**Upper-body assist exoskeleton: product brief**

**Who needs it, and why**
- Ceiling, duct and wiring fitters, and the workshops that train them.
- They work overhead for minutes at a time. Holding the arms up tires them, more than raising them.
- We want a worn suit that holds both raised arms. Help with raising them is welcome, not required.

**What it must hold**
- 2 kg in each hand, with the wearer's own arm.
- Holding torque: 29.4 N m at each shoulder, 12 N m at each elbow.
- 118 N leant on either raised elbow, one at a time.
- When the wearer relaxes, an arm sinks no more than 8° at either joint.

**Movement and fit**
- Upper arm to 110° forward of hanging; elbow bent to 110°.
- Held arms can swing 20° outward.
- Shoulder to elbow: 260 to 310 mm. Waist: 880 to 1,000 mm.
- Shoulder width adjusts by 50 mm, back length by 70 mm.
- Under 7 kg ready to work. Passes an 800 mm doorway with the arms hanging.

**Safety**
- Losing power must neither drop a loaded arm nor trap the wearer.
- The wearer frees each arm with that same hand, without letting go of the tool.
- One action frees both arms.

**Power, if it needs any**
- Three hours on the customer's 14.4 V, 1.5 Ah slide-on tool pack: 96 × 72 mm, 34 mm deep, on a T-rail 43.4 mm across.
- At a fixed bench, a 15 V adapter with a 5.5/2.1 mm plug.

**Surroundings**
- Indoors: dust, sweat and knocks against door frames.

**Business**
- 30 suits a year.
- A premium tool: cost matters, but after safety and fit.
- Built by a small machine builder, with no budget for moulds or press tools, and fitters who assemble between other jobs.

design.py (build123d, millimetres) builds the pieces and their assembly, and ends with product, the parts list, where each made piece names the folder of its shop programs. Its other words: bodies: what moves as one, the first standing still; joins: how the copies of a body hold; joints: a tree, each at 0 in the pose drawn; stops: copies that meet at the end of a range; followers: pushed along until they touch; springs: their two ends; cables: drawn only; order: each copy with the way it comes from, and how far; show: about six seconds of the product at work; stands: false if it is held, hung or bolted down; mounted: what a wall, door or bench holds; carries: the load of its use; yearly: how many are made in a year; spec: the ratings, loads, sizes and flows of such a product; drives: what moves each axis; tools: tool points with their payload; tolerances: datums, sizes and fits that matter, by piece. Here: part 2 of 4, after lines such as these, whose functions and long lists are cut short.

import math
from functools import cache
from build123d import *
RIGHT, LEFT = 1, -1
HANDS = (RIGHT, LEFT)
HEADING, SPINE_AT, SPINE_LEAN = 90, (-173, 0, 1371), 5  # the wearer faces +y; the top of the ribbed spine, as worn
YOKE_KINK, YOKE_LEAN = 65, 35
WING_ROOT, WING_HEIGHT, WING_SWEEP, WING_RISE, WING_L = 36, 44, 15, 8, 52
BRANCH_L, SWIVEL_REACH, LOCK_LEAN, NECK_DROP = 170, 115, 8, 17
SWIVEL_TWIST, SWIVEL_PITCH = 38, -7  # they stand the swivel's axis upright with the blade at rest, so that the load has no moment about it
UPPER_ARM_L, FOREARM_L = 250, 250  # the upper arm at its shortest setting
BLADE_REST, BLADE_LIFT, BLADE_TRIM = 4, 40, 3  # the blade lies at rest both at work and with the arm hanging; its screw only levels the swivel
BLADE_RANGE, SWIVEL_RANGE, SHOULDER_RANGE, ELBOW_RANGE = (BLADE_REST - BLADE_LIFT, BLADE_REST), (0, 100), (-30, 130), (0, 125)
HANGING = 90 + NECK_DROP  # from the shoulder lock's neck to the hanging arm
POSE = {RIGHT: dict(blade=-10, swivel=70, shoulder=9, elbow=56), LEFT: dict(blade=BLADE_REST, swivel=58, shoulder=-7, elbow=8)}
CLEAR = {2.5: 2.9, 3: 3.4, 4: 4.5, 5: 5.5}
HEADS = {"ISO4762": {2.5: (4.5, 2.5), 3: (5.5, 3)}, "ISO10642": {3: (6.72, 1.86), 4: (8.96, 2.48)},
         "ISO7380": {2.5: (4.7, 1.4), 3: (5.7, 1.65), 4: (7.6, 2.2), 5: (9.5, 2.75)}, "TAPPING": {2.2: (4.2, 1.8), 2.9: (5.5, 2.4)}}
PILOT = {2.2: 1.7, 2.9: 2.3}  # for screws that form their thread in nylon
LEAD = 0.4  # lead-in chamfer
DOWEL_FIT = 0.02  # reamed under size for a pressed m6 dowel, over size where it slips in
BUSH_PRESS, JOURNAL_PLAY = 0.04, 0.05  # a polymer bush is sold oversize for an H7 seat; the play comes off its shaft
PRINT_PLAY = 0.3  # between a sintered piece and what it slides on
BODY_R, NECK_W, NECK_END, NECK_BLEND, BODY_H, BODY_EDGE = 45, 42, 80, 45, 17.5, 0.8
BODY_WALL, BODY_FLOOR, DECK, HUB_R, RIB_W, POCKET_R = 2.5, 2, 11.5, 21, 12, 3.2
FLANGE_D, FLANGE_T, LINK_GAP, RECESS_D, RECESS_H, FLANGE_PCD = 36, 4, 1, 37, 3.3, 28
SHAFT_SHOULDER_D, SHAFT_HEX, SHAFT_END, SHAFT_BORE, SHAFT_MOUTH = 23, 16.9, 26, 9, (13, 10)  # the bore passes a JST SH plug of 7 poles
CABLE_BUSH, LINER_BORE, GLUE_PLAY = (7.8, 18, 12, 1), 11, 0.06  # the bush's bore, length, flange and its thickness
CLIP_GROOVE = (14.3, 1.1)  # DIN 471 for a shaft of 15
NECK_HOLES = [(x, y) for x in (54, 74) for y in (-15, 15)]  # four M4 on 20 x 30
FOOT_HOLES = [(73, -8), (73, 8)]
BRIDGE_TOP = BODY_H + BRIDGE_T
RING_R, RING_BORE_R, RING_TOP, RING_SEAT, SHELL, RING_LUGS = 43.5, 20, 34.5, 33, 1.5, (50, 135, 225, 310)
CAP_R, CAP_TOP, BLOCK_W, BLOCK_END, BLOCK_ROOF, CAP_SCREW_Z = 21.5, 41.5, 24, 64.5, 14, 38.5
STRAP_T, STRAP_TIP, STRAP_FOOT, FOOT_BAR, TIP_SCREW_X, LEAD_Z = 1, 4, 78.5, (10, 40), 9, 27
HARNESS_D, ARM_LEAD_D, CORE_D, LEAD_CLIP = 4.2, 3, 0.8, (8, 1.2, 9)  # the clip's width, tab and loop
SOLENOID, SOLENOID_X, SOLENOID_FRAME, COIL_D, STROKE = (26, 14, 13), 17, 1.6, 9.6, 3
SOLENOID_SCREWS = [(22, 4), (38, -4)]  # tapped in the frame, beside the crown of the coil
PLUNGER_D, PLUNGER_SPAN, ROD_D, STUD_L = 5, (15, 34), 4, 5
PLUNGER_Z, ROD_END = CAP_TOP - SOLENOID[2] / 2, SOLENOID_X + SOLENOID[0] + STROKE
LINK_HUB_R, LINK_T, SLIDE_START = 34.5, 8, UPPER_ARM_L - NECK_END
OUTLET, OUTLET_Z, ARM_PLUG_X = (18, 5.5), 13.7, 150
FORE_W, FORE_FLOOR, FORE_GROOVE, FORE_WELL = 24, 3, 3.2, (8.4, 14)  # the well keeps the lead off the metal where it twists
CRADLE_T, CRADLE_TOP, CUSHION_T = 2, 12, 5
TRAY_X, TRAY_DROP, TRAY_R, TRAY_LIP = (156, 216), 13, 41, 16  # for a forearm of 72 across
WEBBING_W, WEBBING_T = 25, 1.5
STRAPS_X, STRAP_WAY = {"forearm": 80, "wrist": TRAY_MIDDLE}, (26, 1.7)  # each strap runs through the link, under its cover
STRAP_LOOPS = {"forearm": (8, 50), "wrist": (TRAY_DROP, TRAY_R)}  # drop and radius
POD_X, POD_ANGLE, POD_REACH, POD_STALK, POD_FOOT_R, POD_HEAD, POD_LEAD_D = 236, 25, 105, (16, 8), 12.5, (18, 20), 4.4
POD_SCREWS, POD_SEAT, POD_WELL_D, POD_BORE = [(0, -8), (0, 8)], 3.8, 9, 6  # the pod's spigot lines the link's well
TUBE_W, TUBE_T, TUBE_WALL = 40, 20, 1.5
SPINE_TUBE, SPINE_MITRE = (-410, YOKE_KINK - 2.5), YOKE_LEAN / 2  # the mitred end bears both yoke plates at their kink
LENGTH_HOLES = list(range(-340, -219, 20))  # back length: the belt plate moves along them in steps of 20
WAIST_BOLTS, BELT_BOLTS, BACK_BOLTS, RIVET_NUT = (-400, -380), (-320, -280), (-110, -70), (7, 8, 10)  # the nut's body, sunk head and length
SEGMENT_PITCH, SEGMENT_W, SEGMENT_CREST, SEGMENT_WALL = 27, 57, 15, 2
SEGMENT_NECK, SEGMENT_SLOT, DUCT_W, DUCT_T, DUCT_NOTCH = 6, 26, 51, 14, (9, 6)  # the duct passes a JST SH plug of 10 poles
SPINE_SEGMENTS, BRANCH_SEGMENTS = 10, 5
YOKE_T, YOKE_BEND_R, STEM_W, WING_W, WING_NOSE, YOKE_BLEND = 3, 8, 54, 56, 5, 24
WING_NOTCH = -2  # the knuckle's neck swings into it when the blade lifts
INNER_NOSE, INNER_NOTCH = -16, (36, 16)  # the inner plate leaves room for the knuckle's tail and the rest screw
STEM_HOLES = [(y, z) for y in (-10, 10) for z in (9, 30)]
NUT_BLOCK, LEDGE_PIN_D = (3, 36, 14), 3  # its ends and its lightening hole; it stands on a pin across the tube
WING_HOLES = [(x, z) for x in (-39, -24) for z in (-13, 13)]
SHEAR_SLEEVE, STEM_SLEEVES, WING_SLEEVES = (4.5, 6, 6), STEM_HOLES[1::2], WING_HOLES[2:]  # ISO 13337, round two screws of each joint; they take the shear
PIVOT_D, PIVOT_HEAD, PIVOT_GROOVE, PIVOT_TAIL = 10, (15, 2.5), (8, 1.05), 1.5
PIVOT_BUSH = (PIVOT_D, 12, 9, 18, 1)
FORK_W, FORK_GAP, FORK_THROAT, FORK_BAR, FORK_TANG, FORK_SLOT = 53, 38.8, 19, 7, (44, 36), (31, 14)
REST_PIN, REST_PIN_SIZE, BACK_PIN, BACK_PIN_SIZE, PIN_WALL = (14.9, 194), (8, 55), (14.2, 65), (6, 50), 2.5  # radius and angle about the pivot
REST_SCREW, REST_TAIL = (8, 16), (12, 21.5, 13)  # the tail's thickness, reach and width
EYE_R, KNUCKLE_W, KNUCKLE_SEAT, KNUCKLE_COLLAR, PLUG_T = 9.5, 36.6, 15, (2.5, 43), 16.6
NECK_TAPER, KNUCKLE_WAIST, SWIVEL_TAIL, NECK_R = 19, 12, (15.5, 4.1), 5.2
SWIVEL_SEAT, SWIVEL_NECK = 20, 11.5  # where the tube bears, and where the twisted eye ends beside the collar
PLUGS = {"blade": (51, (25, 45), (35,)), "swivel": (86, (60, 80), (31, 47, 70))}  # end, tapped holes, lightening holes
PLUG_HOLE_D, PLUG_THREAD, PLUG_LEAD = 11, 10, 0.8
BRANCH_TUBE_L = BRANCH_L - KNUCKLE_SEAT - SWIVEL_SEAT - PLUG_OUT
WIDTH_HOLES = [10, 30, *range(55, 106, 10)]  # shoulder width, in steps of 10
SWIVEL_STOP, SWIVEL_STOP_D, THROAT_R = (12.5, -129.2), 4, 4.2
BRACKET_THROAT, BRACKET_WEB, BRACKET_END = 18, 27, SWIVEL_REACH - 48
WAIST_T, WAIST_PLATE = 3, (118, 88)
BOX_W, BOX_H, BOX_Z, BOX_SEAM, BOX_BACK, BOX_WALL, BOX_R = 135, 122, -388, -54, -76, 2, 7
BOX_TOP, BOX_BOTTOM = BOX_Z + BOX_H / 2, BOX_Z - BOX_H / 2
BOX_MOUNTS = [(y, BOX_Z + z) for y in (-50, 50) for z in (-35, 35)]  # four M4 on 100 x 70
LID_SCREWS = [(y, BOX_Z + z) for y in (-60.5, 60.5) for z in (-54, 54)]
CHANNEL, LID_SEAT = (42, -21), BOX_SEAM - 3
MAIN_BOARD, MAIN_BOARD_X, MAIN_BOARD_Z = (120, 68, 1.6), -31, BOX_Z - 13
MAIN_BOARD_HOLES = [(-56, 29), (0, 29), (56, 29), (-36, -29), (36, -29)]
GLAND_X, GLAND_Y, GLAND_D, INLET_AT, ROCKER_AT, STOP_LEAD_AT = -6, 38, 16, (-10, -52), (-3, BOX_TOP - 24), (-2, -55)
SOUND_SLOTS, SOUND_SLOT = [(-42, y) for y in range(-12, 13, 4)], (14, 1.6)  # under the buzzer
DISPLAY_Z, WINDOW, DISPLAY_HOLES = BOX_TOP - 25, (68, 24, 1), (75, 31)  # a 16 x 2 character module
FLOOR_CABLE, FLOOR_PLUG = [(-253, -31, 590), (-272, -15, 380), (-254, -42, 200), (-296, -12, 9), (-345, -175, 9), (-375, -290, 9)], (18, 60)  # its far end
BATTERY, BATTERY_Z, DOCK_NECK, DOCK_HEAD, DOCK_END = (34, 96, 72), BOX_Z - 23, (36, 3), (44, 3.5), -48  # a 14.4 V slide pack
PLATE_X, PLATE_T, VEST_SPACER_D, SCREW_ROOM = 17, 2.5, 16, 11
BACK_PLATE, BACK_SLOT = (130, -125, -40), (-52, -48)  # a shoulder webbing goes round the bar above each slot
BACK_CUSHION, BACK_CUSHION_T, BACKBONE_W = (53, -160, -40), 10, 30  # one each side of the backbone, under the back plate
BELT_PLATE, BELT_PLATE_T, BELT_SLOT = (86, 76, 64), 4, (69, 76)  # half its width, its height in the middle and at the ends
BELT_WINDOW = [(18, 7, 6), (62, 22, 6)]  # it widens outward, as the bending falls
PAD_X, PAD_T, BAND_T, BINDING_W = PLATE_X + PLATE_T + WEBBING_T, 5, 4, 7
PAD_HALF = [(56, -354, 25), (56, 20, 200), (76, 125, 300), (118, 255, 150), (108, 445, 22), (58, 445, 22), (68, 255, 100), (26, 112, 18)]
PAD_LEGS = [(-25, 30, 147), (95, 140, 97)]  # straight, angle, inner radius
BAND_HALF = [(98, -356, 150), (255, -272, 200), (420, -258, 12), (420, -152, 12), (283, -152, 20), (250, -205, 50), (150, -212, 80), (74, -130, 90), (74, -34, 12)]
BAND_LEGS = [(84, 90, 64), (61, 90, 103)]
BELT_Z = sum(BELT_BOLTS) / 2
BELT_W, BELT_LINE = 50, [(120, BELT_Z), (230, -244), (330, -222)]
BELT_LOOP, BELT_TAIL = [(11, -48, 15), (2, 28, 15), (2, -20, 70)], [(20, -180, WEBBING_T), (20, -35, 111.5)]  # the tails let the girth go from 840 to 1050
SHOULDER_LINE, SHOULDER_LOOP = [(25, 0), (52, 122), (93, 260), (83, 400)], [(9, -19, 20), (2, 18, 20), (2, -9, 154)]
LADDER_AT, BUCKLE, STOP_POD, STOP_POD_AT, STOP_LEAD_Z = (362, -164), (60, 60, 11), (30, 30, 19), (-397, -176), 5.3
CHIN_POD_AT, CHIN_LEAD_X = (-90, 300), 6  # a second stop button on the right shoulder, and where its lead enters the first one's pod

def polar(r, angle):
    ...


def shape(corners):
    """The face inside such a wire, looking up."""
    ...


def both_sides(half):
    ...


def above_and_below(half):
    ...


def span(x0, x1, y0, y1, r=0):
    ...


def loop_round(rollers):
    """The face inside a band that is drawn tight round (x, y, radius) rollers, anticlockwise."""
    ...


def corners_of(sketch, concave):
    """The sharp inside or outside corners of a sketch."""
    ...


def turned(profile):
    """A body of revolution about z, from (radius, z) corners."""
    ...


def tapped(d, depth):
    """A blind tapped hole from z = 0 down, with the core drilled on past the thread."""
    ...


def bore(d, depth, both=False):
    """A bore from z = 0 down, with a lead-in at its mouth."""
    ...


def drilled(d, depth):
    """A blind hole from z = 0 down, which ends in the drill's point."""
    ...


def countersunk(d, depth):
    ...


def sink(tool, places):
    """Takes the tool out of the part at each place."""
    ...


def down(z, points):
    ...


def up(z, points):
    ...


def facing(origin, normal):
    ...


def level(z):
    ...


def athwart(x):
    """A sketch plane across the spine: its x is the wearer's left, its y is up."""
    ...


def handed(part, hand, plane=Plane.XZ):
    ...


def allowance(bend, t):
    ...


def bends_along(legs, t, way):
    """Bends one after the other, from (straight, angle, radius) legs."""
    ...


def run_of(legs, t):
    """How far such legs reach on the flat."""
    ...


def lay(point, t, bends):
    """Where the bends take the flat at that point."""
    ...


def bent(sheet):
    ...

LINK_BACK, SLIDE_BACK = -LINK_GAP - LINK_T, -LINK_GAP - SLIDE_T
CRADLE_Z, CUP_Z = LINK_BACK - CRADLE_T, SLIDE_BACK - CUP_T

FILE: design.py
@cache
def make_switch_pod():
    """A stalk from the link's end past the back of the hand, which brings the switch to that hand's thumb."""
    (width, thickness), (head_d, head_h), spigot = POD_STALK, POD_HEAD, (POD_WELL_D - PRINT_PLAY) / 2
    with BuildPart() as pod:
        with BuildSketch() as plan:
            Circle(POD_FOOT_R)
            add(span(0, POD_REACH, -width / 2, width / 2))
            fillet(corners_of(plan.sketch_local, True), 25)
        extrude(amount=-thickness)
        add(turned([(0, 0), (spigot, 0), (spigot, FORE_FLOOR - LEAD), (spigot - LEAD, FORE_FLOOR), (0, FORE_FLOOR)]))
        with Locations((POD_REACH, 0)):
            add(turned([(0, 0), (head_d / 2, 0), (head_d / 2, -head_h, 1), (0, -head_h)]))
        with BuildSketch(level(-SHELL)):
            with Locations((POD_REACH, 0)):
                Circle(head_d / 2 - SHELL)
        extrude(amount=2 * SHELL - head_h, mode=Mode.SUBTRACT)
        with Locations(*up(-head_h, [(POD_REACH, 0)])):
            Hole(12.1 / 2, 2 * SHELL)
        with BuildSketch(Plane.YZ):  # the way of the leads
            with Locations((0, -thickness / 2)):
                Circle(POD_LEAD_D / 2)
        extrude(amount=POD_REACH, mode=Mode.SUBTRACT)
        Hole(POD_BORE / 2, (thickness + POD_LEAD_D) / 2 + 0.1)
        with Locations(*up(-thickness, POD_SCREWS)):
            CounterBoreHole(CLEAR[3] / 2, 3, thickness - POD_SEAT)
    return pod.part


# ================================================================ Back frame
def tube(start, end):
    with BuildPart() as length:
        with BuildSketch(level(start)):
            Rectangle(TUBE_T, TUBE_W)
            Rectangle(TUBE_T - 2 * TUBE_WALL, TUBE_W - 2 * TUBE_WALL, mode=Mode.SUBTRACT)
        extrude(amount=end - start)
    return length.part


def front(points, x=TUBE_T / 2):
    return [facing((x, y, z), (1, 0, 0)) for y, z in points]


def rear(points, x=-TUBE_T / 2):
    return [facing((x, y, z), (-1, 0, 0)) for y, z in points]


WAIST_HOLES, BELT_HOLES, BACK_HOLES = [[(0, z) for z in bolts] for bolts in (WAIST_BOLTS, BELT_BOLTS, BACK_BOLTS)]
RIVET_NUTS = [*WAIST_HOLES, *[(0, z) for z in LENGTH_HOLES], *BACK_HOLES]
LEDGE = facing((0, TUBE_W / 2, NUT_BLOCK[0] - LEDGE_PIN_D / 2), (0, 1, 0))
SLEEVE_SEAT = SHEAR_SLEEVE[2] - YOKE_T + 0.5  # how deep a hole goes under a yoke plate
BLOCK_RELIEF = (SHEAR_SLEEVE[1] + 0.5, SLEEVE_SEAT - (TUBE_T - PLUG_T) / 2)


@cache
def make_spine_tube():
    with BuildPart() as spine:
        add(tube(SPINE_TUBE[0], SPINE_TUBE[1] + TUBE_T))
        split(bisect_by=Plane(Pos(0, 0, SPINE_TUBE[1]) * Rot(0, SPINE_MITRE, 0)), keep=Keep.BOTTOM)
        with Locations(*front(RIVET_NUTS)):
            CounterSinkHole(RIVET_NUT[0] / 2, RIVET_NUT[1] / 2, 2 * TUBE_WALL, 90)
        with Locations(*front(STEM_HOLES)):
            Hole(CLEAR[4] / 2)
        with Locations(*front(STEM_SLEEVES)):
            Hole(SHEAR_SLEEVE[1] / 2)
        with Locations(LEDGE):
            Hole(LEDGE_PIN_D / 2)
    return spine.part


@cache
def make_nut_block():
    """It fills the tube between both yoke plates, and takes the screws of both."""
    start, end, hole = NUT_BLOCK
    with BuildPart() as block:
        with BuildSketch(level(start)):
            Rectangle(PLUG_T, KNUCKLE_W)
        extrude(amount=end - start)
        chamfer([edge for face in block.faces().filter_by(Axis.X) for edge in face.edges()], LEAD)
        Hole(hole / 2)
        with Locations(*front(STEM_HOLES, PLUG_T / 2)):
            Hole(4 / 2)
        sink(drilled(*BLOCK_RELIEF), [*front(STEM_SLEEVES, PLUG_T / 2), *rear(STEM_SLEEVES, -PLUG_T / 2)])
    return block.part


@cache
def make_branch_tube():
    with BuildPart() as branch:
        add(tube(0, BRANCH_TUBE_L))
        with Locations(*front([(0, z) for z in WIDTH_HOLES])):
            Hole(CLEAR[5] / 2, 2 * TUBE_WALL)
    return branch.part


@cache
def make_segment():
    """A sleeve on the tube, with a cable duct at each side; the stack of them gives the ribs."""
    x, y, length = TUBE_T / 2 + PRINT_PLAY, TUBE_W / 2 + PRINT_PLAY, SEGMENT_PITCH - PRINT_PLAY
    face, side = x + SEGMENT_WALL, SEGMENT_W / 2

    def section(z, crest, half):
        return level(z) * shape(above_and_below([(face, half, 3), (-crest, half, 4)]))

    with BuildPart() as segment:
        loft([section(0, face, side - 1.2), section(SEGMENT_NECK - 2, face, side - 1.2), section(SEGMENT_NECK + 1, SEGMENT_CREST - 0.8, side),
              section(length - 1, SEGMENT_CREST + 0.6, side), section(length, SEGMENT_CREST - 0.4, side - 0.6)], ruled=True)
        with BuildSketch():
            Rectangle(2 * x, 2 * y)
            RectangleRounded(DUCT_T, DUCT_W, 2)
            add(span(0, 2 * face, -SEGMENT_SLOT / 2, SEGMENT_SLOT / 2))
        extrude(amount=length, mode=Mode.SUBTRACT)
        with BuildSketch(Plane.XZ):
            with Locations((0, 0), (0, length)):
                SlotOverall(2 * DUCT_NOTCH[0], DUCT_NOTCH[1], rotation=90)
        extrude(amount=side, both=True, mode=Mode.SUBTRACT)
        with BuildSketch(Plane.XZ):
            add(shape([(-x, SEGMENT_NECK + 1), (SEGMENT_WALL - SEGMENT_CREST + 0.8, SEGMENT_NECK + 3), (SEGMENT_WALL - SEGMENT_CREST - 0.4, length - 4), (-x, length - 2)]))
        extrude(amount=y, both=True, mode=Mode.SUBTRACT)
    return segment.part


YOKE_REAR, YOKE_FRONT = -TUBE_T / 2 - YOKE_T, TUBE_T / 2


def yoke_sheet(face):
    """A yoke plate whose rear face lies that far before the middle of the spine. The flat's origin is the kink of the middle plane."""
    setback = lambda angle: (face + YOKE_T + YOKE_BEND_R) * math.tan(math.radians(angle / 2))
    stem = (0, setback(YOKE_LEAN), -90, YOKE_LEAN, YOKE_BEND_R)
    wings = [(s * (WING_ROOT - setback(WING_SWEEP)), 0, 90 - 90 * s, WING_SWEEP, YOKE_BEND_R) for s in (1, -1)]
    foot = 2 * setback(YOKE_LEAN) - allowance(stem, YOKE_T) - YOKE_KINK
    wing = Pos(WING_ROOT - 2 * setback(WING_SWEEP) + allowance(wings[0], YOKE_T), WING_HEIGHT) * Rot(0, 0, WING_RISE) * Pos(WING_L, 0)
    spot = lambda x, y: tuple((wing * Pos(x, y)).position)[:2]
    edge = lambda x, y: (x, spot(0, y)[1] + (x - spot(0, y)[0]) * math.tan(math.radians(WING_RISE)))
    nose, root, notch = (WING_NOSE, WING_NOTCH, FORK_GAP) if face == YOKE_REAR else (INNER_NOSE, -INNER_NOTCH[0], INNER_NOTCH[1])
    end = [(nose, -WING_W / 2, 3), (nose, -notch / 2, 1), (root, -notch / 2, 4)]
    with BuildSketch() as flat:
        add(shape(both_sides([(STEM_W / 2, foot, 3), (*edge(STEM_W / 2, -WING_W / 2), YOKE_BLEND), *[(*spot(x, y), r) for x, y, r in above_and_below(end)], (*edge(18, WING_W / 2), 80)])))
        for d, in_stem, in_wing in ((CLEAR[4], STEM_HOLES, WING_HOLES), (SHEAR_SLEEVE[1], STEM_SLEEVES, WING_SLEEVES)):
            with Locations(*[(y, foot + z) for y, z in in_stem], *[(s * spot(x, z)[0], spot(x, z)[1]) for x, z in in_wing for s in (1, -1)]):
                Circle(d / 2, mode=Mode.SUBTRACT)
    return flat.sketch, YOKE_T, [*wings, stem]


@cache
def make_yoke_plate(face=YOKE_REAR):
    return bent(yoke_sheet(face))


def fork_outline():
    nose, (tang_l, tang_w), bar = polar(*BACK_PIN)[0] + BACK_PIN_SIZE[0] / 2 + PIN_WALL + 0.5, FORK_TANG, FORK_THROAT + FORK_BAR
    return shape(above_and_below([(-tang_l, tang_w / 2, 2), (-bar - 3, tang_w / 2, THROAT_R), (-bar, FORK_W / 2, 2), (nose, FORK_W / 2), (nose, FORK_GAP / 2),
                                  (-FORK_THROAT, FORK_GAP / 2, THROAT_R), (-FORK_THROAT, FORK_SLOT[1] / 2, 1), (-FORK_SLOT[0], FORK_SLOT[1] / 2, THROAT_R)]))


BLADE_PINS = [(*polar(*REST_PIN), REST_PIN_SIZE[0]), (*polar(*BACK_PIN), BACK_PIN_SIZE[0])]


def on_wing(holes, y):
    """Frames on those holes, that far from the wing's middle: first on its rear, then on its front."""
    return [facing((x, side * y, z), (0, side, 0)) for side in (-1, 1) for x, z in holes]


@cache
def make_blade_fork():
    """Between the yoke plates. x runs out along the wing, y forward, z along the pivot."""
    half, boss = TUBE_T / 2, BACK_PIN_SIZE[0] / 2 + PIN_WALL
    flank = BACK_PIN[1] - math.degrees(math.acos((half - boss) / BACK_PIN[0]))
    outer, inner = [tuple(Vector(polar(*BACK_PIN)) + Vector(polar(boss, a)))[:2] for a in (flank, 135)]
    with BuildSketch() as plan:
        Circle(half)
        with Locations(polar(*BACK_PIN)):
            Circle(boss)
        add(shape([(-FORK_TANG[0], -half), (0, -half), polar(half, flank), outer, inner, (inner[0] - inner[1] + half, half, 5.2), (-FORK_TANG[0], half)]))
    with BuildPart() as fork:
        with BuildSketch(Plane.XZ):
            add(fork_outline())
        extrude(amount=BACK_PIN[0] + boss, both=True)
        extrude(plan.sketch, FORK_W, both=True, mode=Mode.INTERSECT)
        sink(bore(PIVOT_D, FORK_W, both=True), down(FORK_W / 2, [(0, 0)]))
        for x, y, d in BLADE_PINS:
            sink(bore(d - DOWEL_FIT, FORK_W, both=True), down(FORK_W / 2, [(x, y)]))
        with Locations(*on_wing(WING_HOLES, half)[:len(WING_HOLES)]):
            Hole(4 / 2)
        sink(drilled(SHEAR_SLEEVE[1], SLEEVE_SEAT), on_wing(WING_SLEEVES, half))
    return fork.part


def rest_tip(blade):
    """Where on its axis the rest screw's tip meets the rest pin, with the blade at that angle."""
    return polar(REST_PIN[0], blade)[1] + REST_PIN_SIZE[0] / 2


REST = Rot(0, 0, REST_PIN[1] - 90)  # in the blade knuckle: x along the rest screw, y out to it
REST_FACE, REST_R = rest_tip(BLADE_REST + BLADE_TRIM), polar(REST_PIN[0], BLADE_REST)[0]


def on_rest_axis(x):
    return REST * Pos(x, REST_R) * Rot(0, 90, 0)


def rest_tail():
    """Its back meets the blade stop at the top of the lift, and its face the rest pin if the screw is drawn right back."""
    back = polar(BACK_PIN[0], BACK_PIN[1] - BLADE_RANGE[0] - REST_PIN[1])[0] + BACK_PIN_SIZE[0] / 2
    with BuildSketch() as tail:
        Circle(EYE_R)
        add(REST * shape([(REST_FACE, back), (REST_FACE + REST_TAIL[0], back, 1), (REST_FACE + REST_TAIL[0], REST_TAIL[1], 1), (REST_FACE, REST_TAIL[1], 1)]))
        fillet(corners_of(tail.sketch_local, True), POCKET_R)
    return tail.sketch


EYE_TANGENT = polar(EYE_R, 90 - NECK_TAPER)


def neck_at(x):
    """Half the width of a knuckle's neck, which tapers from the eye."""
    return EYE_TANGENT[1] - (x - EYE_TANGENT[0]) * math.tan(math.radians(NECK_TAPER))


def plug_holes(kind):
    _, screws, holes = PLUGS[kind]
    return [*[Pos(x, 0) * Solid.make_cylinder(PLUG_HOLE_D / 2, 2 * KNUCKLE_W, level(-KNUCKLE_W)) for x in holes], *[facing((x, PLUG_T / 2, 0), (0, 1, 0)) * tapped(5, PLUG_THREAD) for x in screws]]


@cache
def make_blade_knuckle():
    """An eye on a plug for the branch tube, with a tail that carries the rest screw and ends the blade's travel."""
    end, (collar_t, collar_w) = PLUGS["blade"][0], KNUCKLE_COLLAR
    with BuildSketch() as plan:
        Circle(EYE_R)
        add(shape(above_and_below([(0, 1), EYE_TANGENT, (KNUCKLE_WAIST, neck_at(KNUCKLE_WAIST), NECK_R), (KNUCKLE_SEAT + 2, PLUG_T / 2), (end - PLUG_LEAD, PLUG_T / 2), (end, PLUG_T / 2 - PLUG_LEAD)])))
    with BuildPart() as knuckle:
        extrude(plan.sketch, KNUCKLE_W / 2, both=True)
        extrude(plan.sketch & span(KNUCKLE_SEAT - collar_t, KNUCKLE_SEAT, -TUBE_T, TUBE_T), collar_w / 2, both=True)
        extrude(rest_tail(), REST_TAIL[2] / 2, both=True)
        with Locations(on_rest_axis(REST_FACE + REST_TAIL[0])):
            Hole(REST_SCREW[0] / 2, REST_TAIL[0] + 3)
        sink(bore(PIVOT_BUSH[1], KNUCKLE_W, both=True), down(KNUCKLE_W / 2, [(0, 0)]))  # H7
        add(plug_holes("blade"), mode=Mode.SUBTRACT)
    return knuckle.part


def eye_tilt(hand):
    """The turn that stands the swivel knuckle's eye upright, from its plug's axes."""
    return (hand * SWIVEL_TWIST, -hand * SWIVEL_PITCH, 0)


def swivel_eye():
    """The plan of the eye with the tail that ends the swivel's travel, and of the stock that the collar is cut from."""
    (tail_l, tail_w), wide = SWIVEL_TAIL, KNUCKLE_COLLAR[1]
    with BuildSketch() as plan:
        Circle(EYE_R)
        add(span(-tail_l, 0, -tail_w, tail_w, 2))
        fillet(corners_of(plan.sketch_local, True), NECK_R)
        add(shape(above_and_below([(0, 1), EYE_TANGENT, (KNUCKLE_SEAT, neck_at(KNUCKLE_SEAT), NECK_R), (KNUCKLE_SEAT, wide), (2 * SWIVEL_SEAT, wide)])))
    return plan.sketch


@cache
def make_swivel_knuckle(hand=RIGHT):
    """A plug for the branch tube, with an eye that is twisted upright."""
    eye, wide = Rot(*eye_tilt(RIGHT)).inverse(), KNUCKLE_COLLAR[1]
    with BuildPart() as head:
        extrude(eye * swivel_eye(), KNUCKLE_W / 2, both=True)
        extrude(eye * span(KNUCKLE_SEAT, 2 * SWIVEL_SEAT, -wide, wide), wide, both=True)
    with BuildPart() as room:
        extrude(athwart(SWIVEL_NECK) * span(-wide / 2, wide / 2, -wide / 2, wide / 2), -wide)
        extrude(athwart(SWIVEL_NECK) * span(-TUBE_T / 2, TUBE_T / 2, -wide / 2, wide / 2, 2), SWIVEL_SEAT - SWIVEL_NECK)
    with BuildPart() as knuckle:
        add(head.part & room.part)
        with BuildSketch(athwart(SWIVEL_SEAT)):
            RectangleRounded(PLUG_T, KNUCKLE_W, 1)
        extrude(amount=PLUGS["swivel"][0] - SWIVEL_SEAT)
        chamfer(knuckle.faces().sort_by(Axis.X)[-1].edges(), PLUG_LEAD)
        sink(bore(PIVOT_BUSH[1], KNUCKLE_W, both=True), [eye * Pos(0, 0, KNUCKLE_W / 2)])  # H7
        add(plug_holes("swivel"), mode=Mode.SUBTRACT)
    return handed(knuckle.part, hand, Plane.XY)


def bracket_neck(hand):
    """The turn from the swivel to the shoulder lock's neck: x runs to the lock, and the lock leans in with the arm."""
    return Rot(-hand * LOCK_LEAN, hand * NECK_DROP, 0)


BRACKET_HOLES = [tuple((Rot(0, 0, -NECK_DROP) * Pos(SWIVEL_REACH - x, y)).position)[:2] for x, y in NECK_HOLES]


def bracket_web():
    """The plate that the lock's neck is screwed to, which drops from the fork."""
    far = [(*tuple((Rot(0, 0, -NECK_DROP) * Pos(BRACKET_END, side * NECK_W / 2)).position)[:2], 3) for side in (-1, 1)]
    low, high = [y + (x - BRACKET_WEB) * math.tan(math.radians(NECK_DROP)) for x, y, _ in far]
    return shape([(BRACKET_WEB, low), *far, (BRACKET_WEB, high, THROAT_R), (BRACKET_WEB, high + THROAT_R), (BRACKET_WEB - 1, high + THROAT_R), (BRACKET_WEB - 1, 0), (BRACKET_WEB, 0)])


@cache
def make_shoulder_bracket(hand=RIGHT):
    """The swivel's fork, with a web for the shoulder lock. x runs to the lock, y inboard, z along the pivot."""
    half, stop, web = TUBE_T / 2, polar(*SWIVEL_STOP), Rot(-LOCK_LEAN, 0, 0)
    boss = SWIVEL_STOP_D / 2 + 1.8
    with BuildPart() as bracket:
        with BuildSketch():
            add(shape([(BRACKET_WEB, half), (-half, half, half), (-half, 0), (stop[0] - boss - 0.8, stop[1] - boss, boss), (BRACKET_WEB, stop[1] - boss)]))
        extrude(amount=FORK_W / 2, both=True)
        extrude(span(-TUBE_T, BRACKET_THROAT, -TUBE_T, TUBE_T), FORK_GAP / 2, both=True, mode=Mode.SUBTRACT)
        extrude(web * (Plane.XZ * bracket_web()), LINK_T / 2, both=True)
        sink(bore(PIVOT_D, FORK_W, both=True), down(FORK_W / 2, [(0, 0)]))
        sink(bore(SWIVEL_STOP_D - DOWEL_FIT, FORK_W, both=True), down(FORK_W / 2, [stop]))
        sink(countersunk(4, LINK_T), [web * facing((x, LINK_T / 2, z), (0, 1, 0)) for x, z in BRACKET_HOLES])
    return handed(bracket.part, hand, Plane.XY)


PIVOT_GRIP = FORK_W + 0.1
PIVOT_L = PIVOT_GRIP + PIVOT_GROOVE[1] + PIVOT_TAIL


@cache
def make_pivot_pin():
    r, (head_d, head_t), (groove_d, groove_w) = (PIVOT_D - JOURNAL_PLAY) / 2, PIVOT_HEAD, PIVOT_GROOVE  # groove for a DIN 6799 clip
    with BuildPart() as pin:
        add(turned([(0, head_t), (head_d / 2 - 0.6, head_t), (head_d / 2, head_t - 0.6), (head_d / 2, 0), (r, 0), (r, -PIVOT_GRIP), (groove_d / 2, -PIVOT_GRIP),
                    (groove_d / 2, -PIVOT_GRIP - groove_w), (r, -PIVOT_GRIP - groove_w), (r, 0.5 - PIVOT_L), (r - 0.5, -PIVOT_L), (0, -PIVOT_L)]))
    return pin.part


# ================================================================ Control box
def waist_plate_sheet():
    (width, height), top = WAIST_PLATE, -SPINE_SEGMENTS * SEGMENT_PITCH
    with BuildSketch() as flat:
        add(shape(both_sides([(width / 2, BOX_Z - height / 2, 8), (width / 2, BOX_Z + height / 2, 8), (TUBE_W / 2, BOX_Z + height / 2 + 14, 15), (TUBE_W / 2, top, 2)])))
        with Locations(*WAIST_HOLES):
            Circle(CLEAR[5] / 2, mode=Mode.SUBTRACT)
        with Locations(*BOX_MOUNTS):
            Circle(5.4 / 2, mode=Mode.SUBTRACT)  # for M4 clinch nuts
        with Locations((-27, BOX_Z - 2), (27, BOX_Z - 2)):
            RectangleRounded(30, 58, 8, mode=Mode.SUBTRACT)
        with Locations((0, top)):  # the belt plate's spacers move along this slot
            SlotCenterToCenter(2 * (top - LENGTH_HOLES[0]), VEST_SPACER_D + 1, rotation=90, mode=Mode.SUBTRACT)
    return flat.sketch, WAIST_T, []


@cache
def make_waist_plate():
    with BuildPart() as plate:
        extrude(waist_plate_sheet()[0], WAIST_T)
    return plate.part


def box_section(x, inset=0):
    return athwart(x) * span(inset - BOX_W / 2, BOX_W / 2 - inset, BOX_BOTTOM + inset, BOX_TOP - inset, BOX_R - inset)


BOARD_POSTS = [(-x, MAIN_BOARD_Z + y) for x, y in MAIN_BOARD_HOLES]


@cache
def make_box():
    """It straddles the spine, and is screwed to the waist plate from inside."""
    face, (channel_w, channel_x) = TUBE_T / 2, CHANNEL
    with BuildPart() as box:
        extrude(box_section(BOX_SEAM), face - BOX_SEAM)
        extrude(box_section(BOX_SEAM, BOX_WALL), face - BOX_SEAM - 1.5 * BOX_WALL, mode=Mode.SUBTRACT)
        extrude(level(BOX_BOTTOM) * span(channel_x - BOX_WALL, face, -channel_w / 2 - BOX_WALL, channel_w / 2 + BOX_WALL), BOX_H)
        extrude(level(BOX_BOTTOM) * span(channel_x, face + 5, -channel_w / 2, channel_w / 2, 0.8), BOX_H, mode=Mode.SUBTRACT)
        with BuildSketch(athwart(BOX_SEAM)):
            with Locations(*LID_SCREWS):
                Circle(5.4)
        extrude(amount=14)
        for y, z in BOARD_POSTS:
            with BuildSketch(athwart(MAIN_BOARD_X)):
                with Locations((y, z)):
                    Circle(3.5)
            extrude(amount=(channel_x - 1 if abs(y) < channel_w / 2 else face - 1) - MAIN_BOARD_X)
        with Locations(*rear(LID_SCREWS, BOX_SEAM)):
            Hole(PILOT[2.9] / 2, 12)
        with Locations(*rear(BOARD_POSTS, MAIN_BOARD_X)):
            Hole(PILOT[2.9] / 2, 8.7)
        with Locations(*front(BOX_MOUNTS)):
            Hole(CLEAR[4] / 2, 2 * BOX_WALL)
        with Locations((GLAND_X, GLAND_Y, BOX_TOP), (GLAND_X, -GLAND_Y, BOX_TOP)):
            Hole(GLAND_D / 2 + 0.1, 2 * BOX_WALL)
        with Locations((*STOP_LEAD_AT, BOX_TOP)):
            Hole(5 / 2, 2 * BOX_WALL)
        with Locations((*INLET_AT, BOX_BOTTOM)):
            Hole(8.2 / 2, 2 * BOX_WALL)
        with BuildSketch(level(BOX_BOTTOM)):
            with Locations(*SOUND_SLOTS):
                SlotOverall(*SOUND_SLOT)
        extrude(amount=BOX_WALL, mode=Mode.SUBTRACT)
        with Locations((ROCKER_AT[0], -BOX_W / 2, ROCKER_AT[1])):
            Box(12.9, 3 * BOX_WALL, 19.2, mode=Mode.SUBTRACT)
    return box.part


DISPLAY_SCREWS = [(s * DISPLAY_HOLES[0] / 2, DISPLAY_Z + t * DISPLAY_HOLES[1] / 2) for s in (1, -1) for t in (1, -1)]
DISPLAY_X, DOCK_FLOOR = BOX_BACK + BOX_WALL + 7, BOX_BACK + DOCK_NECK[1] + DOCK_HEAD[1]
CONTACT_SCREWS = [(DOCK_END + 6, BATTERY_Z + s * 13) for s in (1, -1)]
CONTACT_PAD_T, CONTACT_ROOM = 1, 3.5  # sponge rubber under the contacts, and wide holes for their screws, let the battery line them up


def dock_section(play):
    """The T of the battery's slide, in x and z."""
    neck, head, step = DOCK_NECK[0] / 2 - play, DOCK_HEAD[0] / 2 - play, BOX_BACK + DOCK_NECK[1] + play
    return Plane.XZ * Pos(0, BATTERY_Z) * shape(above_and_below([(BOX_BACK - 1, neck), (step, neck), (step, head), (DOCK_FLOOR - play, head)]))

@cache
def make_lid():
    width, height, pane = WINDOW
    with BuildPart() as lid:
        extrude(box_section(BOX_BACK), BOX_SEAM - BOX_BACK)
        chamfer(lid.faces().sort_by(Axis.X)[0].edges(), 2)
        extrude(box_section(BOX_BACK + BOX_WALL, BOX_WALL), BOX_SEAM - BOX_BACK, mode=Mode.SUBTRACT)
        with BuildSketch(athwart(BOX_BACK + 1.5)):
            with Locations(*LID_SCREWS):
                Circle(5.2)
        extrude(amount=BOX_SEAM - BOX_BACK - 1.5)
        with BuildSketch(athwart(BOX_SEAM - 3)):  # tabs that locate the lid in the box
            for s in (1, -1):
                add(span(-15, 15, *sorted(BOX_Z + s * (BOX_H / 2 - d) for d in (1, 2 * BOX_WALL))))
        extrude(amount=3)
        with BuildSketch(athwart(BOX_SEAM)):
            for s in (1, -1):
                add(span(-15, 15, *sorted(BOX_Z + s * (BOX_H / 2 - d) for d in (BOX_WALL + PRINT_PLAY, 2 * BOX_WALL))))
        extrude(amount=3)
        with BuildSketch(athwart(BOX_BACK + 1.5)):
            add(span(DOCK_END - BOX_WALL, BOX_W / 2 - 1, BATTERY_Z - DOCK_HEAD[0] / 2 - BOX_WALL, BATTERY_Z + DOCK_HEAD[0] / 2 + BOX_WALL))
        extrude(amount=DOCK_FLOOR + BOX_WALL - BOX_BACK - 1.5)
        with BuildSketch(athwart(BOX_BACK + 1.5)):
            with Locations(*DISPLAY_SCREWS):
                Circle(2.4)
        extrude(amount=DISPLAY_X - BOX_BACK - 1.5)
        extrude(Pos(0, DOCK_END) * dock_section(0), BOX_W, dir=(0, 1, 0), mode=Mode.SUBTRACT)
        with Locations((DOCK_FLOOR, BATTERY[1] / 2 - 6, BATTERY_Z)):
            Box(3 * BOX_WALL, 6 + 2 * PRINT_PLAY, 15, mode=Mode.SUBTRACT)  # the window for the battery's latch
        with Locations((DOCK_FLOOR, DOCK_END + 6, BATTERY_Z)):
            Box(3 * BOX_WALL, 8, 12, mode=Mode.SUBTRACT)  # for the contacts' leads
        with Locations(*front(CONTACT_SCREWS, DOCK_FLOOR + BOX_WALL)):
            Hole(CONTACT_ROOM / 2, BOX_WALL)
        with Locations((BOX_BACK, 0, DISPLAY_Z)):
            Box(3 * BOX_WALL, width - 4, height - 4, mode=Mode.SUBTRACT)
        extrude(athwart(BOX_BACK) * Pos(0, DISPLAY_Z) * span(-width / 2 - PRINT_PLAY, width / 2 + PRINT_PLAY, -height / 2 - PRINT_PLAY, height / 2 + PRINT_PLAY, 2), pane, mode=Mode.SUBTRACT)
        with Locations(*front(DISPLAY_SCREWS, DISPLAY_X)):
            Hole(PILOT[2.2] / 2, 6.5)
        with Locations(*rear(LID_SCREWS, BOX_BACK)):
            CounterBoreHole(3.2 / 2, 3.1, LID_SEAT - BOX_BACK)
    return lid.part


def window_sheet():
    return span(-WINDOW[0] / 2, WINDOW[0] / 2, -WINDOW[1] / 2, WINDOW[1] / 2, 2), WINDOW[2], []


@cache
def make_window():
    with BuildPart() as window:
        extrude(window_sheet()[0], WINDOW[2])
    return window.part


@cache
def make_main_board():
    with BuildPart() as board:
        with BuildSketch():
            RectangleRounded(*MAIN_BOARD[:2], 2)
            with Locations(*MAIN_BOARD_HOLES):
                Circle(3.2 / 2, mode=Mode.SUBTRACT)
        extrude(amount=MAIN_BOARD[2])
    return board.part


# ================================================================ Vest
PAD_BENDS = bends_along(PAD_LEGS, PAD_T, 90)
BAND_BENDS = [*bends_along(BAND_LEGS, BAND_T, 0), *bends_along(BAND_LEGS, BAND_T, 180)]


def back_plate_sheet():
    """It presses on the two back cushions, and hangs on the shoulder webbings."""
    (width, bottom, top), x = BACK_PLATE, SHOULDER_LINE[0][0]
    with BuildSketch() as flat:
        add(shape(both_sides([(width / 2, bottom, 20), (width / 2, top, 8)])))
        with Locations(*BACK_HOLES):
            Circle(CLEAR[5] / 2, mode=Mode.SUBTRACT)
        with Locations((-x, 0), (x, 0)):
            add(span(-WEBBING_W / 2 - 1, WEBBING_W / 2 + 1, *BACK_SLOT, 1), mode=Mode.SUBTRACT)
    return flat.sketch, PLATE_T, []


def belt_plate_sheet():
    """A belt goes round the bar at each end; through them it takes the frame's weight and the pull of the arms' moment."""
    half, middle, end = BELT_PLATE
    with BuildSketch() as flat:
        add(shape(both_sides([(15, BELT_Z - middle / 2, 50), (half, BELT_Z - end / 2, 5), (half, BELT_Z + end / 2, 5), (15, BELT_Z + middle / 2, 50)])))
        with Locations(*BELT_HOLES):
            Circle(CLEAR[5] / 2, mode=Mode.SUBTRACT)
        for side in (1, -1):
            add(span(side * BELT_SLOT[0], side * BELT_SLOT[1], BELT_Z - BELT_W / 2 - 1, BELT_Z + BELT_W / 2 + 1, 2), mode=Mode.SUBTRACT)
            add(shape([(side * x, BELT_Z + y, r) for x, y, r in above_and_below(BELT_WINDOW)]), mode=Mode.SUBTRACT)
    return flat.sketch, BELT_PLATE_T, []


def back_cushion_sheet():
    """Bonded inside the torso band; a pair of them lays the back plate's push on the muscles, and leaves the backbone free."""
    width, bottom, top = BACK_CUSHION
    return span(-width / 2, width / 2, bottom, top, 12), BACK_CUSHION_T, []


@cache
def make_back_plate():
    with BuildPart() as plate:
        extrude(back_plate_sheet()[0], PLATE_T)
    return plate.part


@cache
def make_belt_plate():
    with BuildPart() as plate:
        extrude(belt_plate_sheet()[0], BELT_PLATE_T)
    return plate.part


@cache
def make_back_cushion():
    with BuildPart() as cushion:
        extrude(back_cushion_sheet()[0], BACK_CUSHION_T)
    return cushion.part


LENGTH_RANGE = (LENGTH_HOLES[0] - BELT_BOLTS[0], LENGTH_HOLES[-1] - BELT_BOLTS[1])  # how far band and belt plate move on the spine


def screw_room(holes, travel, slotted):
    """The openings in the foam through which the vest's screws are reached; a screw that moves against the panel has a slot."""
    with BuildSketch() as room:
        with Locations(*holes):
            Circle(SCREW_ROOM / 2)
        add(span(-SCREW_ROOM / 2, SCREW_ROOM / 2, slotted[0] + travel[0] - SCREW_ROOM / 2, slotted[1] + travel[1] + SCREW_ROOM / 2, SCREW_ROOM / 2))
    return room.sketch


def back_pad_sheet():
    with BuildSketch() as flat:
        add(shape(both_sides(PAD_HALF)))
        add(screw_room(BACK_HOLES, LENGTH_RANGE, BELT_BOLTS), mode=Mode.SUBTRACT)
    return flat.sketch, PAD_T, PAD_BENDS


def torso_band_sheet():
    with BuildSketch() as flat:
        add(shape(both_sides(BAND_HALF)))
        add(screw_room(BELT_HOLES, (0, 0), BACK_BOLTS), mode=Mode.SUBTRACT)
    return flat.sketch, BAND_T, BAND_BENDS


def webbing(line, width):
    """The flat of a webbing along (run, side) points."""
    edge = lambda s: [(x, y + s * width / 2, 2 if k in (0, len(line) - 1) else 120) for k, (x, y) in enumerate(line)]
    return [*edge(-1), *reversed(edge(1))]


def belt_sheet(hand):
    """One end goes round a bar of the belt plate and is sewn to itself; the other goes through the buckle, and its tail is pulled tight."""
    ahead = [*[(run, angle, r + BAND_T) for run, angle, r in BAND_LEGS], *BELT_TAIL]
    behind = [(-BELT_SLOT[1], -180, (PAD_X + PAD_T - WEBBING_T - PLATE_X) / 2), *BELT_LOOP]
    line = [(-run_of(behind, WEBBING_T) - 2, BELT_Z), *BELT_LINE, (run_of(ahead, WEBBING_T) + 3, BELT_LINE[-1][1])]
    bends = [*bends_along(ahead, WEBBING_T, 90 + 90 * hand), *bends_along(behind, WEBBING_T, 90 - 90 * hand)]
    return shape([(-hand * x, y, r) for x, y, r in webbing(line, BELT_W)]), WEBBING_T, bends


def shoulder_webbing_sheet(hand):
    """It goes round a bar of the back plate, is sewn to itself, and runs over the pad to the chest strap."""
    ahead = [(run, angle, r + PAD_T) for run, angle, r in PAD_LEGS]
    behind = [(-BACK_SLOT[1], -180, WEBBING_T), *SHOULDER_LOOP]
    end = PAD_HALF[4][1] + run_of(ahead, WEBBING_T) - run_of(PAD_LEGS, PAD_T)
    line = [(-run_of(behind, WEBBING_T) - 2, SHOULDER_LINE[0][0]), *[(y, x) for x, y in SHOULDER_LINE], (end, SHOULDER_LINE[-1][0])]
    return shape([(-hand * x, y, r) for y, x, r in webbing(line, WEBBING_W)]), WEBBING_T, [*bends_along(ahead, WEBBING_T, 90), *bends_along(behind, WEBBING_T, -90)]


@cache
def make_back_pad():
    return bent(back_pad_sheet())


@cache
def make_torso_band():
    return bent(torso_band_sheet())


@cache
def make_belt(hand=RIGHT):
    return bent(belt_sheet(hand))


@cache
def make_shoulder_webbing(hand=RIGHT):
    return bent(shoulder_webbing_sheet(hand))


@cache
def make_stop_pod(leads=(0, CHIN_LEAD_X)):
    length, height, depth = STOP_POD
    with BuildPart() as pod:
        extrude(span(-length / 2, length / 2, -height / 2, height / 2, 8), SHELL)  # the flange is sewn on
        add(turned([(0, 0), (13, 0), (11.5, depth, 1.5), (0, depth)]))
        add(turned([(0, 0), (11.3, 0), (10, depth - SHELL), (0, depth - SHELL)]), mode=Mode.SUBTRACT)
        Hole(16.1 / 2)
        with Locations(*[facing((x, height / 2, STOP_LEAD_Z), (0, 1, 0)) for x in leads]):
            Hole(POD_LEAD_D / 2, height / 2)
    return pod.part


# ================================================================ Bought parts
def screw(name):
    standard, size = name.split()
    d, length = map(float, size.lstrip("M").split("x"))
    (head_d, head_h), r = HEADS[standard][d], d / 2
    head = {"ISO4762": [(head_d / 2, 0), (head_d / 2, head_h, 0.3), (0, head_h)], "ISO10642": [(head_d / 2, 0), (0, 0)]}.get(standard, [(head_d / 2, 0), (head_d / 2, head_h * 0.3), (head_d * 0.3, head_h, r), (0, head_h)])
    tip = [(0.2 * r, -length), (r, 0.8 * d - length)] if standard == "TAPPING" else [(0.8 * r, -length), (r, 0.2 * r - length)]
    with BuildPart() as part:
        add(turned([(0, -length), *tip, (r, -head_h if standard == "ISO10642" else 0), *head]))
        with BuildSketch(level(head[-1][1])):
            RegularPolygon(0.32 * d, 6, major_radius=False)
        extrude(amount=-0.6 * head_h, mode=Mode.SUBTRACT)
    return part.part


def dowel(d, length):
    return turned([(0, 0), (0.4 * d, 0), (d / 2, d / 10), (d / 2, length - d / 10), (0.4 * d, length), (0, length)])


def make_set_screw(d, length):
    """Flat-pointed, from its top face down."""
    with BuildPart() as part:
        add(Pos(0, 0, -length) * dowel(d, length))
        with BuildSketch():
            RegularPolygon(d / 4, 6, major_radius=False)
        extrude(amount=-0.4 * d, mode=Mode.SUBTRACT)
    return part.part


def sleeve(inside, outside, length):
    return turned([(inside / 2, 0), (outside / 2, 0), (outside / 2, length), (inside / 2, length)])


def nut(d, flats, height):
    with BuildPart() as part:
        with BuildSketch():
            RegularPolygon(flats / 2, 6, major_radius=False)
        extrude(amount=height)
        Hole(d / 2)
    return part.part


def make_circlip():
    with BuildPart() as clip:
        with BuildSketch():
            Circle(9.1)
            with Locations((8.6, -2.4), (8.6, 2.4)):
                Circle(1.8)
                Circle(0.8, mode=Mode.SUBTRACT)
            Circle(CLIP_GROOVE[0] / 2, mode=Mode.SUBTRACT)
            add(span(0, 12, -0.5, 0.5), mode=Mode.SUBTRACT)
        extrude(amount=1)
    return clip.part


def make_pivot_clip():
    with BuildPart() as clip:
        with BuildSketch():
            Circle(8)
            Circle(PIVOT_GROOVE[0] / 2, mode=Mode.SUBTRACT)
            add(span(0, 9, -3.3, 3.3), mode=Mode.SUBTRACT)
        extrude(amount=1)
    return clip.part


def make_bush(size):
    """Its flange stands on z = 0."""
    inside, outside, length, flange, rim = size
    return turned([(inside / 2, rim), (flange / 2, rim), (flange / 2, 0), ((outside + BUSH_PRESS) / 2, 0), ((outside + BUSH_PRESS) / 2, rim - length), (inside / 2, rim - length)])


def make_cable_bush():
    """Slit, so that it goes round the lead when the plug has passed."""
    (inside, length, flange, rim), r = CABLE_BUSH, (SHAFT_BORE + BUSH_PRESS) / 2
    with BuildPart() as bush:
        add(turned([(inside / 2, rim, 0.8), (flange / 2, rim), (flange / 2, 0), (r, 0), (r, -length), (inside / 2, -length)]))
        extrude(span(-0.2, 0.2, 0, flange), length, both=True, mode=Mode.SUBTRACT)
    return bush.part


def make_arm_strap(kind):
    """A cinch strap round the link and the arm, and at the wrist round the tray too; its end goes through a ring and back on its hooks."""
    drop, radius = STRAP_LOOPS[kind]
    y, z, arm = -drop, CRADLE_Z - radius, radius - CUSHION_T
    link = [(side * (FORE_W / 2 - 0.5), -LINK_GAP - STRAP_WAY[1] - 0.5, 0.5) for side in (1, -1)]
    tray = [(y, z, radius + CRADLE_T), (y + TRAY_LIP - 0.5, z - radius - CRADLE_T + 0.5, 0.5)] * (kind == "wrist")
    rollers = [*link, *tray, (y, z, arm)]
    with BuildPart() as strap:
        with BuildSketch(Plane.YZ):
            add(loop_round([(a, b, r + 2 * WEBBING_T) for a, b, r in rollers]))
            add(span(y + arm / 2, 2 * radius, z - arm / 2, z + arm / 2), mode=Mode.INTERSECT)
            add(loop_round([(a, b, r + WEBBING_T) for a, b, r in rollers]))
            add(loop_round(rollers), mode=Mode.SUBTRACT)
        extrude(amount=WEBBING_W / 2, both=True)
        with Locations(Pos(0, y + arm + WEBBING_T, z)):
            Box(WEBBING_W + 6, 4, 8)
    return strap.part


def make_lead_clip(d):
    """A cushioned P-clip under a foot screw; it keeps a pull on the lead off the socket."""
    (width, tab, loop), (x, y), foot = LEAD_CLIP, FOOT_HOLES[1], BRIDGE_TOP + STRAP_T
    with BuildPart() as clip:
        with BuildSketch(Plane.YZ.offset(x)):
            add(span(0, y + width / 2, foot, foot + tab))
            with Locations((0, LEAD_Z)):
                Circle(loop / 2)
                Circle(d / 2, mode=Mode.SUBTRACT)
        extrude(amount=width / 2, both=True)
        with Locations((x, y, foot)):
            Hole(CLEAR[3] / 2)
    return clip.part


def make_solenoid():
    length, width, height = SOLENOID
    with BuildPart() as solenoid:
        with BuildSketch(Plane.XZ):
            with Locations((SOLENOID_X + length / 2, PLUNGER_Z)):
                RectangleRounded(length, height, 1)
                Rectangle(length - 2 * SOLENOID_FRAME, height - 2 * SOLENOID_FRAME, mode=Mode.SUBTRACT)
        extrude(amount=width / 2, both=True)
        with BuildSketch(athwart(SOLENOID_X + SOLENOID_FRAME)):
            with Locations((0, PLUNGER_Z)):
                Circle(COIL_D / 2)
        extrude(amount=length - 2 * SOLENOID_FRAME)
        with Locations(*rear([(0, PLUNGER_Z)], SOLENOID_X)):
            Hole(PLUNGER_D / 2 + 0.05, PLUNGER_SPAN[1] - SOLENOID_X)
            Hole(ROD_D / 2 + 0.05)
        with Locations(*down(CAP_TOP, SOLENOID_SCREWS)):
            Hole(2.5 / 2, SOLENOID_FRAME)
    return solenoid.part


def make_plunger():
    tail, seat = [x - ROD_END for x in PLUNGER_SPAN]
    return turned([(0, tail), (PLUNGER_D / 2, tail), (PLUNGER_D / 2, seat), (ROD_D / 2, seat), (ROD_D / 2, 0), (1.5, 0), (1.5, STUD_L), (0, STUD_L)])


def make_button(body_d, body_l, head_d, head_h):
    """A snap-in panel button; the panel's face lies on z = 0."""
    r = body_d / 2
    return turned([(0, -body_l), (r - 0.5, -body_l), (r, -SHELL - 2.5), (r + 0.45, -SHELL - 0.1), (r, -SHELL - 0.1), (r, 0), (r + 1.2, 0), (r + 1.2, 1.5), (r - 1.5, 1.5), (r - 1.5, 3), (head_d / 2, 3), (head_d / 2, 3 + head_h, head_h * 0.7), (0, 3 + head_h)])


def make_outlet():
    with BuildPart() as grommet:
        for z, length, rim in ((0, 2.5, 3), (-SHELL, SHELL, 0), (-SHELL - 1, 1, 1)):
            with BuildSketch(level(z)):
                SlotOverall(OUTLET[0] + rim, OUTLET[1] + rim)
            extrude(amount=length)
        Hole(3.2 / 2)
    return grommet.part


TIE_W = 2.5


def make_cable_tie():
    """Drawn tight behind a grommet, it keeps a pull on the lead off the socket."""
    with BuildPart() as tie:
        with BuildSketch():
            Circle(ARM_LEAD_D / 2 + 1)
            add(span(0, 5.5, -2, 2, 0.5))
            Circle(ARM_LEAD_D / 2, mode=Mode.SUBTRACT)
        extrude(amount=-TIE_W)
    return tie.part


def make_arm_plug():
    with BuildPart() as plug:
        Box(22, 10, 7)
        fillet(plug.edges(), 1)
        with Locations((0, 0, 4)):
            Box(9, 4, 2)
        with Locations(facing((0, 0, 0), (1, 0, 0))):
            Hole(3.1 / 2)
    return plug.part


def make_display():
    with BuildPart() as display:
        extrude(athwart(DISPLAY_X) * span(-40, 40, DISPLAY_Z - 18, DISPLAY_Z + 18), 1.6)
        extrude(athwart(DISPLAY_X) * span(-35.5, 35.5, DISPLAY_Z - 12, DISPLAY_Z + 12), -6.8)
        extrude(athwart(DISPLAY_X) * span(-10, 32, DISPLAY_Z - 6, DISPLAY_Z + 13), 6)
        with Locations(*front(DISPLAY_SCREWS, DISPLAY_X)):
            Hole(2.5 / 2)
    return display.part


CONTACT_END = DOCK_END + 12
BLADES = [BATTERY_Z - 10, BATTERY_Z + 10]


def make_battery():
    depth, length, height = BATTERY
    with BuildPart() as pack:
        with BuildSketch(athwart(BOX_BACK)):
            add(span(-length / 2, length / 2, BATTERY_Z - height / 2, BATTERY_Z + height / 2, 7))
        extrude(amount=-depth)
        chamfer(pack.faces().sort_by(Axis.X)[0].edges(), 3.5)
        with BuildSketch(athwart(BOX_BACK - depth)):
            with Locations((0, BATTERY_Z - 17), (0, BATTERY_Z + 17)):
                RectangleRounded(length - 16, 24, 2)
        extrude(amount=0.6, mode=Mode.SUBTRACT)
        extrude(Pos(0, CONTACT_END) * dock_section(PRINT_PLAY), length / 2 - CONTACT_END - 1, dir=(0, 1, 0))
        with BuildSketch(level(BATTERY_Z)):
            add(shape([(DOCK_FLOOR - 1, length / 2 - 9), (DOCK_FLOOR - PRINT_PLAY, length / 2 - 9), (DOCK_FLOOR + 0.55, length / 2 - 4), (DOCK_FLOOR + 0.55, length / 2 - 3), (DOCK_FLOOR - 1, length / 2 - 3)]))
        extrude(amount=7, both=True)
        with Locations((BOX_BACK - 9, length / 2, BATTERY_Z)):
            Box(12, 4, 24)  # the latch's key
        with Locations(*[(DOCK_FLOOR - 3, CONTACT_END, z) for z in BLADES]):
            Box(4.2, 20.4, 1, mode=Mode.SUBTRACT)
    return pack.part


def make_contact_pad():
    with BuildPart() as pad:
        extrude(athwart(DOCK_FLOOR) * span(DOCK_END + 0.3, CONTACT_END, BATTERY_Z - 17, BATTERY_Z + 17, 1), -CONTACT_PAD_T)
        with Locations((DOCK_FLOOR, DOCK_END + 6, BATTERY_Z)):
            Box(3 * CONTACT_PAD_T, 8, 12, mode=Mode.SUBTRACT)  # for the contacts' leads
        with Locations(*front(CONTACT_SCREWS, DOCK_FLOOR)):
            Hole(CLEAR[2.5] / 2, CONTACT_PAD_T)
    return pad.part


def make_battery_contacts():
    with BuildPart() as block:
        extrude(athwart(DOCK_FLOOR - CONTACT_PAD_T) * span(DOCK_END + 0.3, CONTACT_END, BATTERY_Z - 17, BATTERY_Z + 17, 1), CONTACT_PAD_T - 6)
        with Locations(*[(DOCK_FLOOR - 3, CONTACT_END, z) for z in BLADES]):
            Box(4, 20, 1)
        with Locations(*front(CONTACT_SCREWS, DOCK_FLOOR)):
            Hole(2.5 / 2, 5)
    return block.part


def make_rocker():
    with BuildPart() as switch:
        extrude(span(-10.5, 10.5, -7.5, 7.5, 1), 2)
        extrude(span(-9.5, 9.5, -6.35, 6.35), -11)
        extrude(span(-3.9, 3.9, -2.4, 2.4), -17)
        with BuildSketch(Plane.XZ):
            add(shape([(-8.3, 2), (8.3, 2), (8.3, 5), (-8.3, 2.1)]))
            add(shape(both_sides([(9.5, -6), (10, -BOX_WALL - 0.05)])))
        extrude(amount=5, both=True)
    return switch.part


def make_gland():
    with BuildPart() as gland:
        add(nut(HARNESS_D + 0.8, 19, 3.5))
        add(turned([(2.5, -8), (GLAND_D / 2, -8), (GLAND_D / 2, 5.5), (10.5, 5.5), (10.5, 19), (7.5, 25), (2.5, 25)]))
    return gland.part


def make_rivet_nut():
    body, head, length = RIVET_NUT
    return turned([(2.5, 0), (head / 2, 0), (body / 2, (body - head) / 2), (body / 2, -length), (2.5, -length)])


def make_inlet():
    return turned([(0, -13), (3.25, -13), (3.25, -8), (4, -8), (4, 0), (5, 0), (5, 2), (2.8, 2), (2.8, -7), (0, -7)])


def make_supply_plug():
    return turned([(0, -6.5), (2.75, -6.5), (2.75, 2), (6.5, 2, 1), (6.5, 45, 20), (5.5, 72), (0, 72)])


def make_floor_plug():
    r, length = FLOOR_PLUG[0] / 2, FLOOR_PLUG[1]
    return turned([(0, 0), (5.5, 0), (6.5, 16), (r, 20, 2), (r, length - 12, 1), (r - 2.5, length - 12), (r - 2.5, length), (r - 3.5, length), (r - 3.5, length - 10), (0, length - 10)])


def make_buckle():
    width, height, depth = BUCKLE
    with BuildPart() as buckle:
        extrude(span(-width / 2, width / 2, -height / 2, height / 2, 6), depth)
        fillet(buckle.faces().sort_by(Axis.Z)[-1].edges(), 3)
        with Locations((-width / 2, 0, 0), (width / 2, 0, 0)):
            Box(width - 20, BELT_W + 1, 2 * WEBBING_T, mode=Mode.SUBTRACT)
        with Locations((-width / 2, 0, depth), (width / 2, 0, depth)):
            Box(18, BELT_W + 1, 2 * (depth - 3 * WEBBING_T), mode=Mode.SUBTRACT)
        with Locations((0, 0, depth / 2 + 0.5)):
            Box(width / 2, height - 6, depth - 5, mode=Mode.SUBTRACT)
        with BuildSketch():
            with Locations((0, -height / 2), (0, height / 2)):
                Ellipse(11, 6)
            with Locations((7 - width / 2, 0), (width / 2 - 7, 0)):
                Rectangle(4, BELT_W + 1)
        extrude(amount=depth, mode=Mode.SUBTRACT)
    return buckle.part


LADDER_SLOT = 3


def make_ladder_lock():
    """On a tab of webbing, which is sewn to the belt."""
    with BuildPart() as lock:
        extrude(span(-16, 16, -17, 17, 4), 7)
        extrude(level(WEBBING_T) * span(-WEBBING_W / 2, WEBBING_W / 2, BELT_LINE[-1][1] - BELT_W / 2 - LADDER_AT[1], -16), WEBBING_T)
        with Locations((0, 0, LADDER_SLOT + WEBBING_T / 2)):
            Box(WEBBING_W + 0.6, 40, WEBBING_T, mode=Mode.SUBTRACT)
        with Locations((0, -7, 7), (0, 7, 7)):
            Box(WEBBING_W, 7, 7, mode=Mode.SUBTRACT)
    return lock.part


# ================================================================ Frames
WEARER = Rot(0, 0, HEADING)
SPINE = WEARER * Pos(*SPINE_AT) * Rot(0, SPINE_LEAN, 0)
YOKE = SPINE * Pos(0, 0, YOKE_KINK) * Rot(0, YOKE_LEAN, 0)
PAD, BAND = SPINE * athwart(PAD_X).location, SPINE * athwart(PAD_X + PAD_T).location
OUTER_KNUCKLE = Pos(BRANCH_L, 0) * Rot(0, 180, 0)
WING, BRANCH, EYE, SWIVEL, SHOULDER, UPPER, ELBOW, FORE = {}, {}, {}, {}, {}, {}, {}, {}
for hand, pose in POSE.items():
    WING[hand] = YOKE * Plane((0, -hand * WING_ROOT, WING_HEIGHT), (0, -hand, 0), (0, 0, hand)).location * Rot(0, 0, WING_SWEEP) * Rot(0, -hand * WING_RISE, 0) * Pos(WING_L, 0)
    BRANCH[hand] = WING[hand] * Rot(0, 0, pose["blade"])
    EYE[hand] = BRANCH[hand] * OUTER_KNUCKLE * Rot(*eye_tilt(hand)).inverse() * Rot(0, 180, 0)
    SWIVEL[hand] = EYE[hand] * Rot(0, 0, pose["swivel"])
    SHOULDER[hand] = SWIVEL[hand] * bracket_neck(hand) * Plane((SWIVEL_REACH, -LINK_T / 2, 0), (-1, 0, 0), (0, -1, 0)).location
    UPPER[hand] = SHOULDER[hand] * Rot(0, 0, hand * (HANGING + pose["shoulder"]))
    ELBOW[hand] = UPPER[hand] * Pos(UPPER_ARM_L, 0, -LINK_GAP) * Rot(0, 0, 180)
    FORE[hand] = ELBOW[hand] * Rot(0, 0, hand * (180 + pose["elbow"]))
LOCKS = [(hand, fixed[hand], turning[hand]) for fixed, turning in ((SHOULDER, UPPER), (ELBOW, FORE)) for hand in HANDS]
PIVOTS = [frame[hand] * Rot(90 - 90 * hand, 0, 0) for frame in (WING, SWIVEL) for hand in HANDS]  # z up
ALONG_BRANCH = Plane((KNUCKLE_SEAT, 0, 0), (0, 1, 0), (1, 0, 0)).location
ALONG_X = Rot(0, 90, 0)
POD = {hand: FORE[hand] * Pos(POD_X, 0, LINK_BACK) * Rot(0, 0, hand * POD_ANGLE) for hand in HANDS}
BOARD = SPINE * Plane((MAIN_BOARD_X, 0, MAIN_BOARD_Z), (0, -1, 0), (-1, 0, 0)).location
INLET = SPINE * Pos(*INLET_AT, BOX_BOTTOM) * Rot(180, 0, 0)


def on_band(x, y):
    """A frame on the torso band's outside, z outward and y up."""
    return BAND * lay((x, y), BAND_T, BAND_BENDS) * Pos(x, y) * Rot(0, 180, 0)
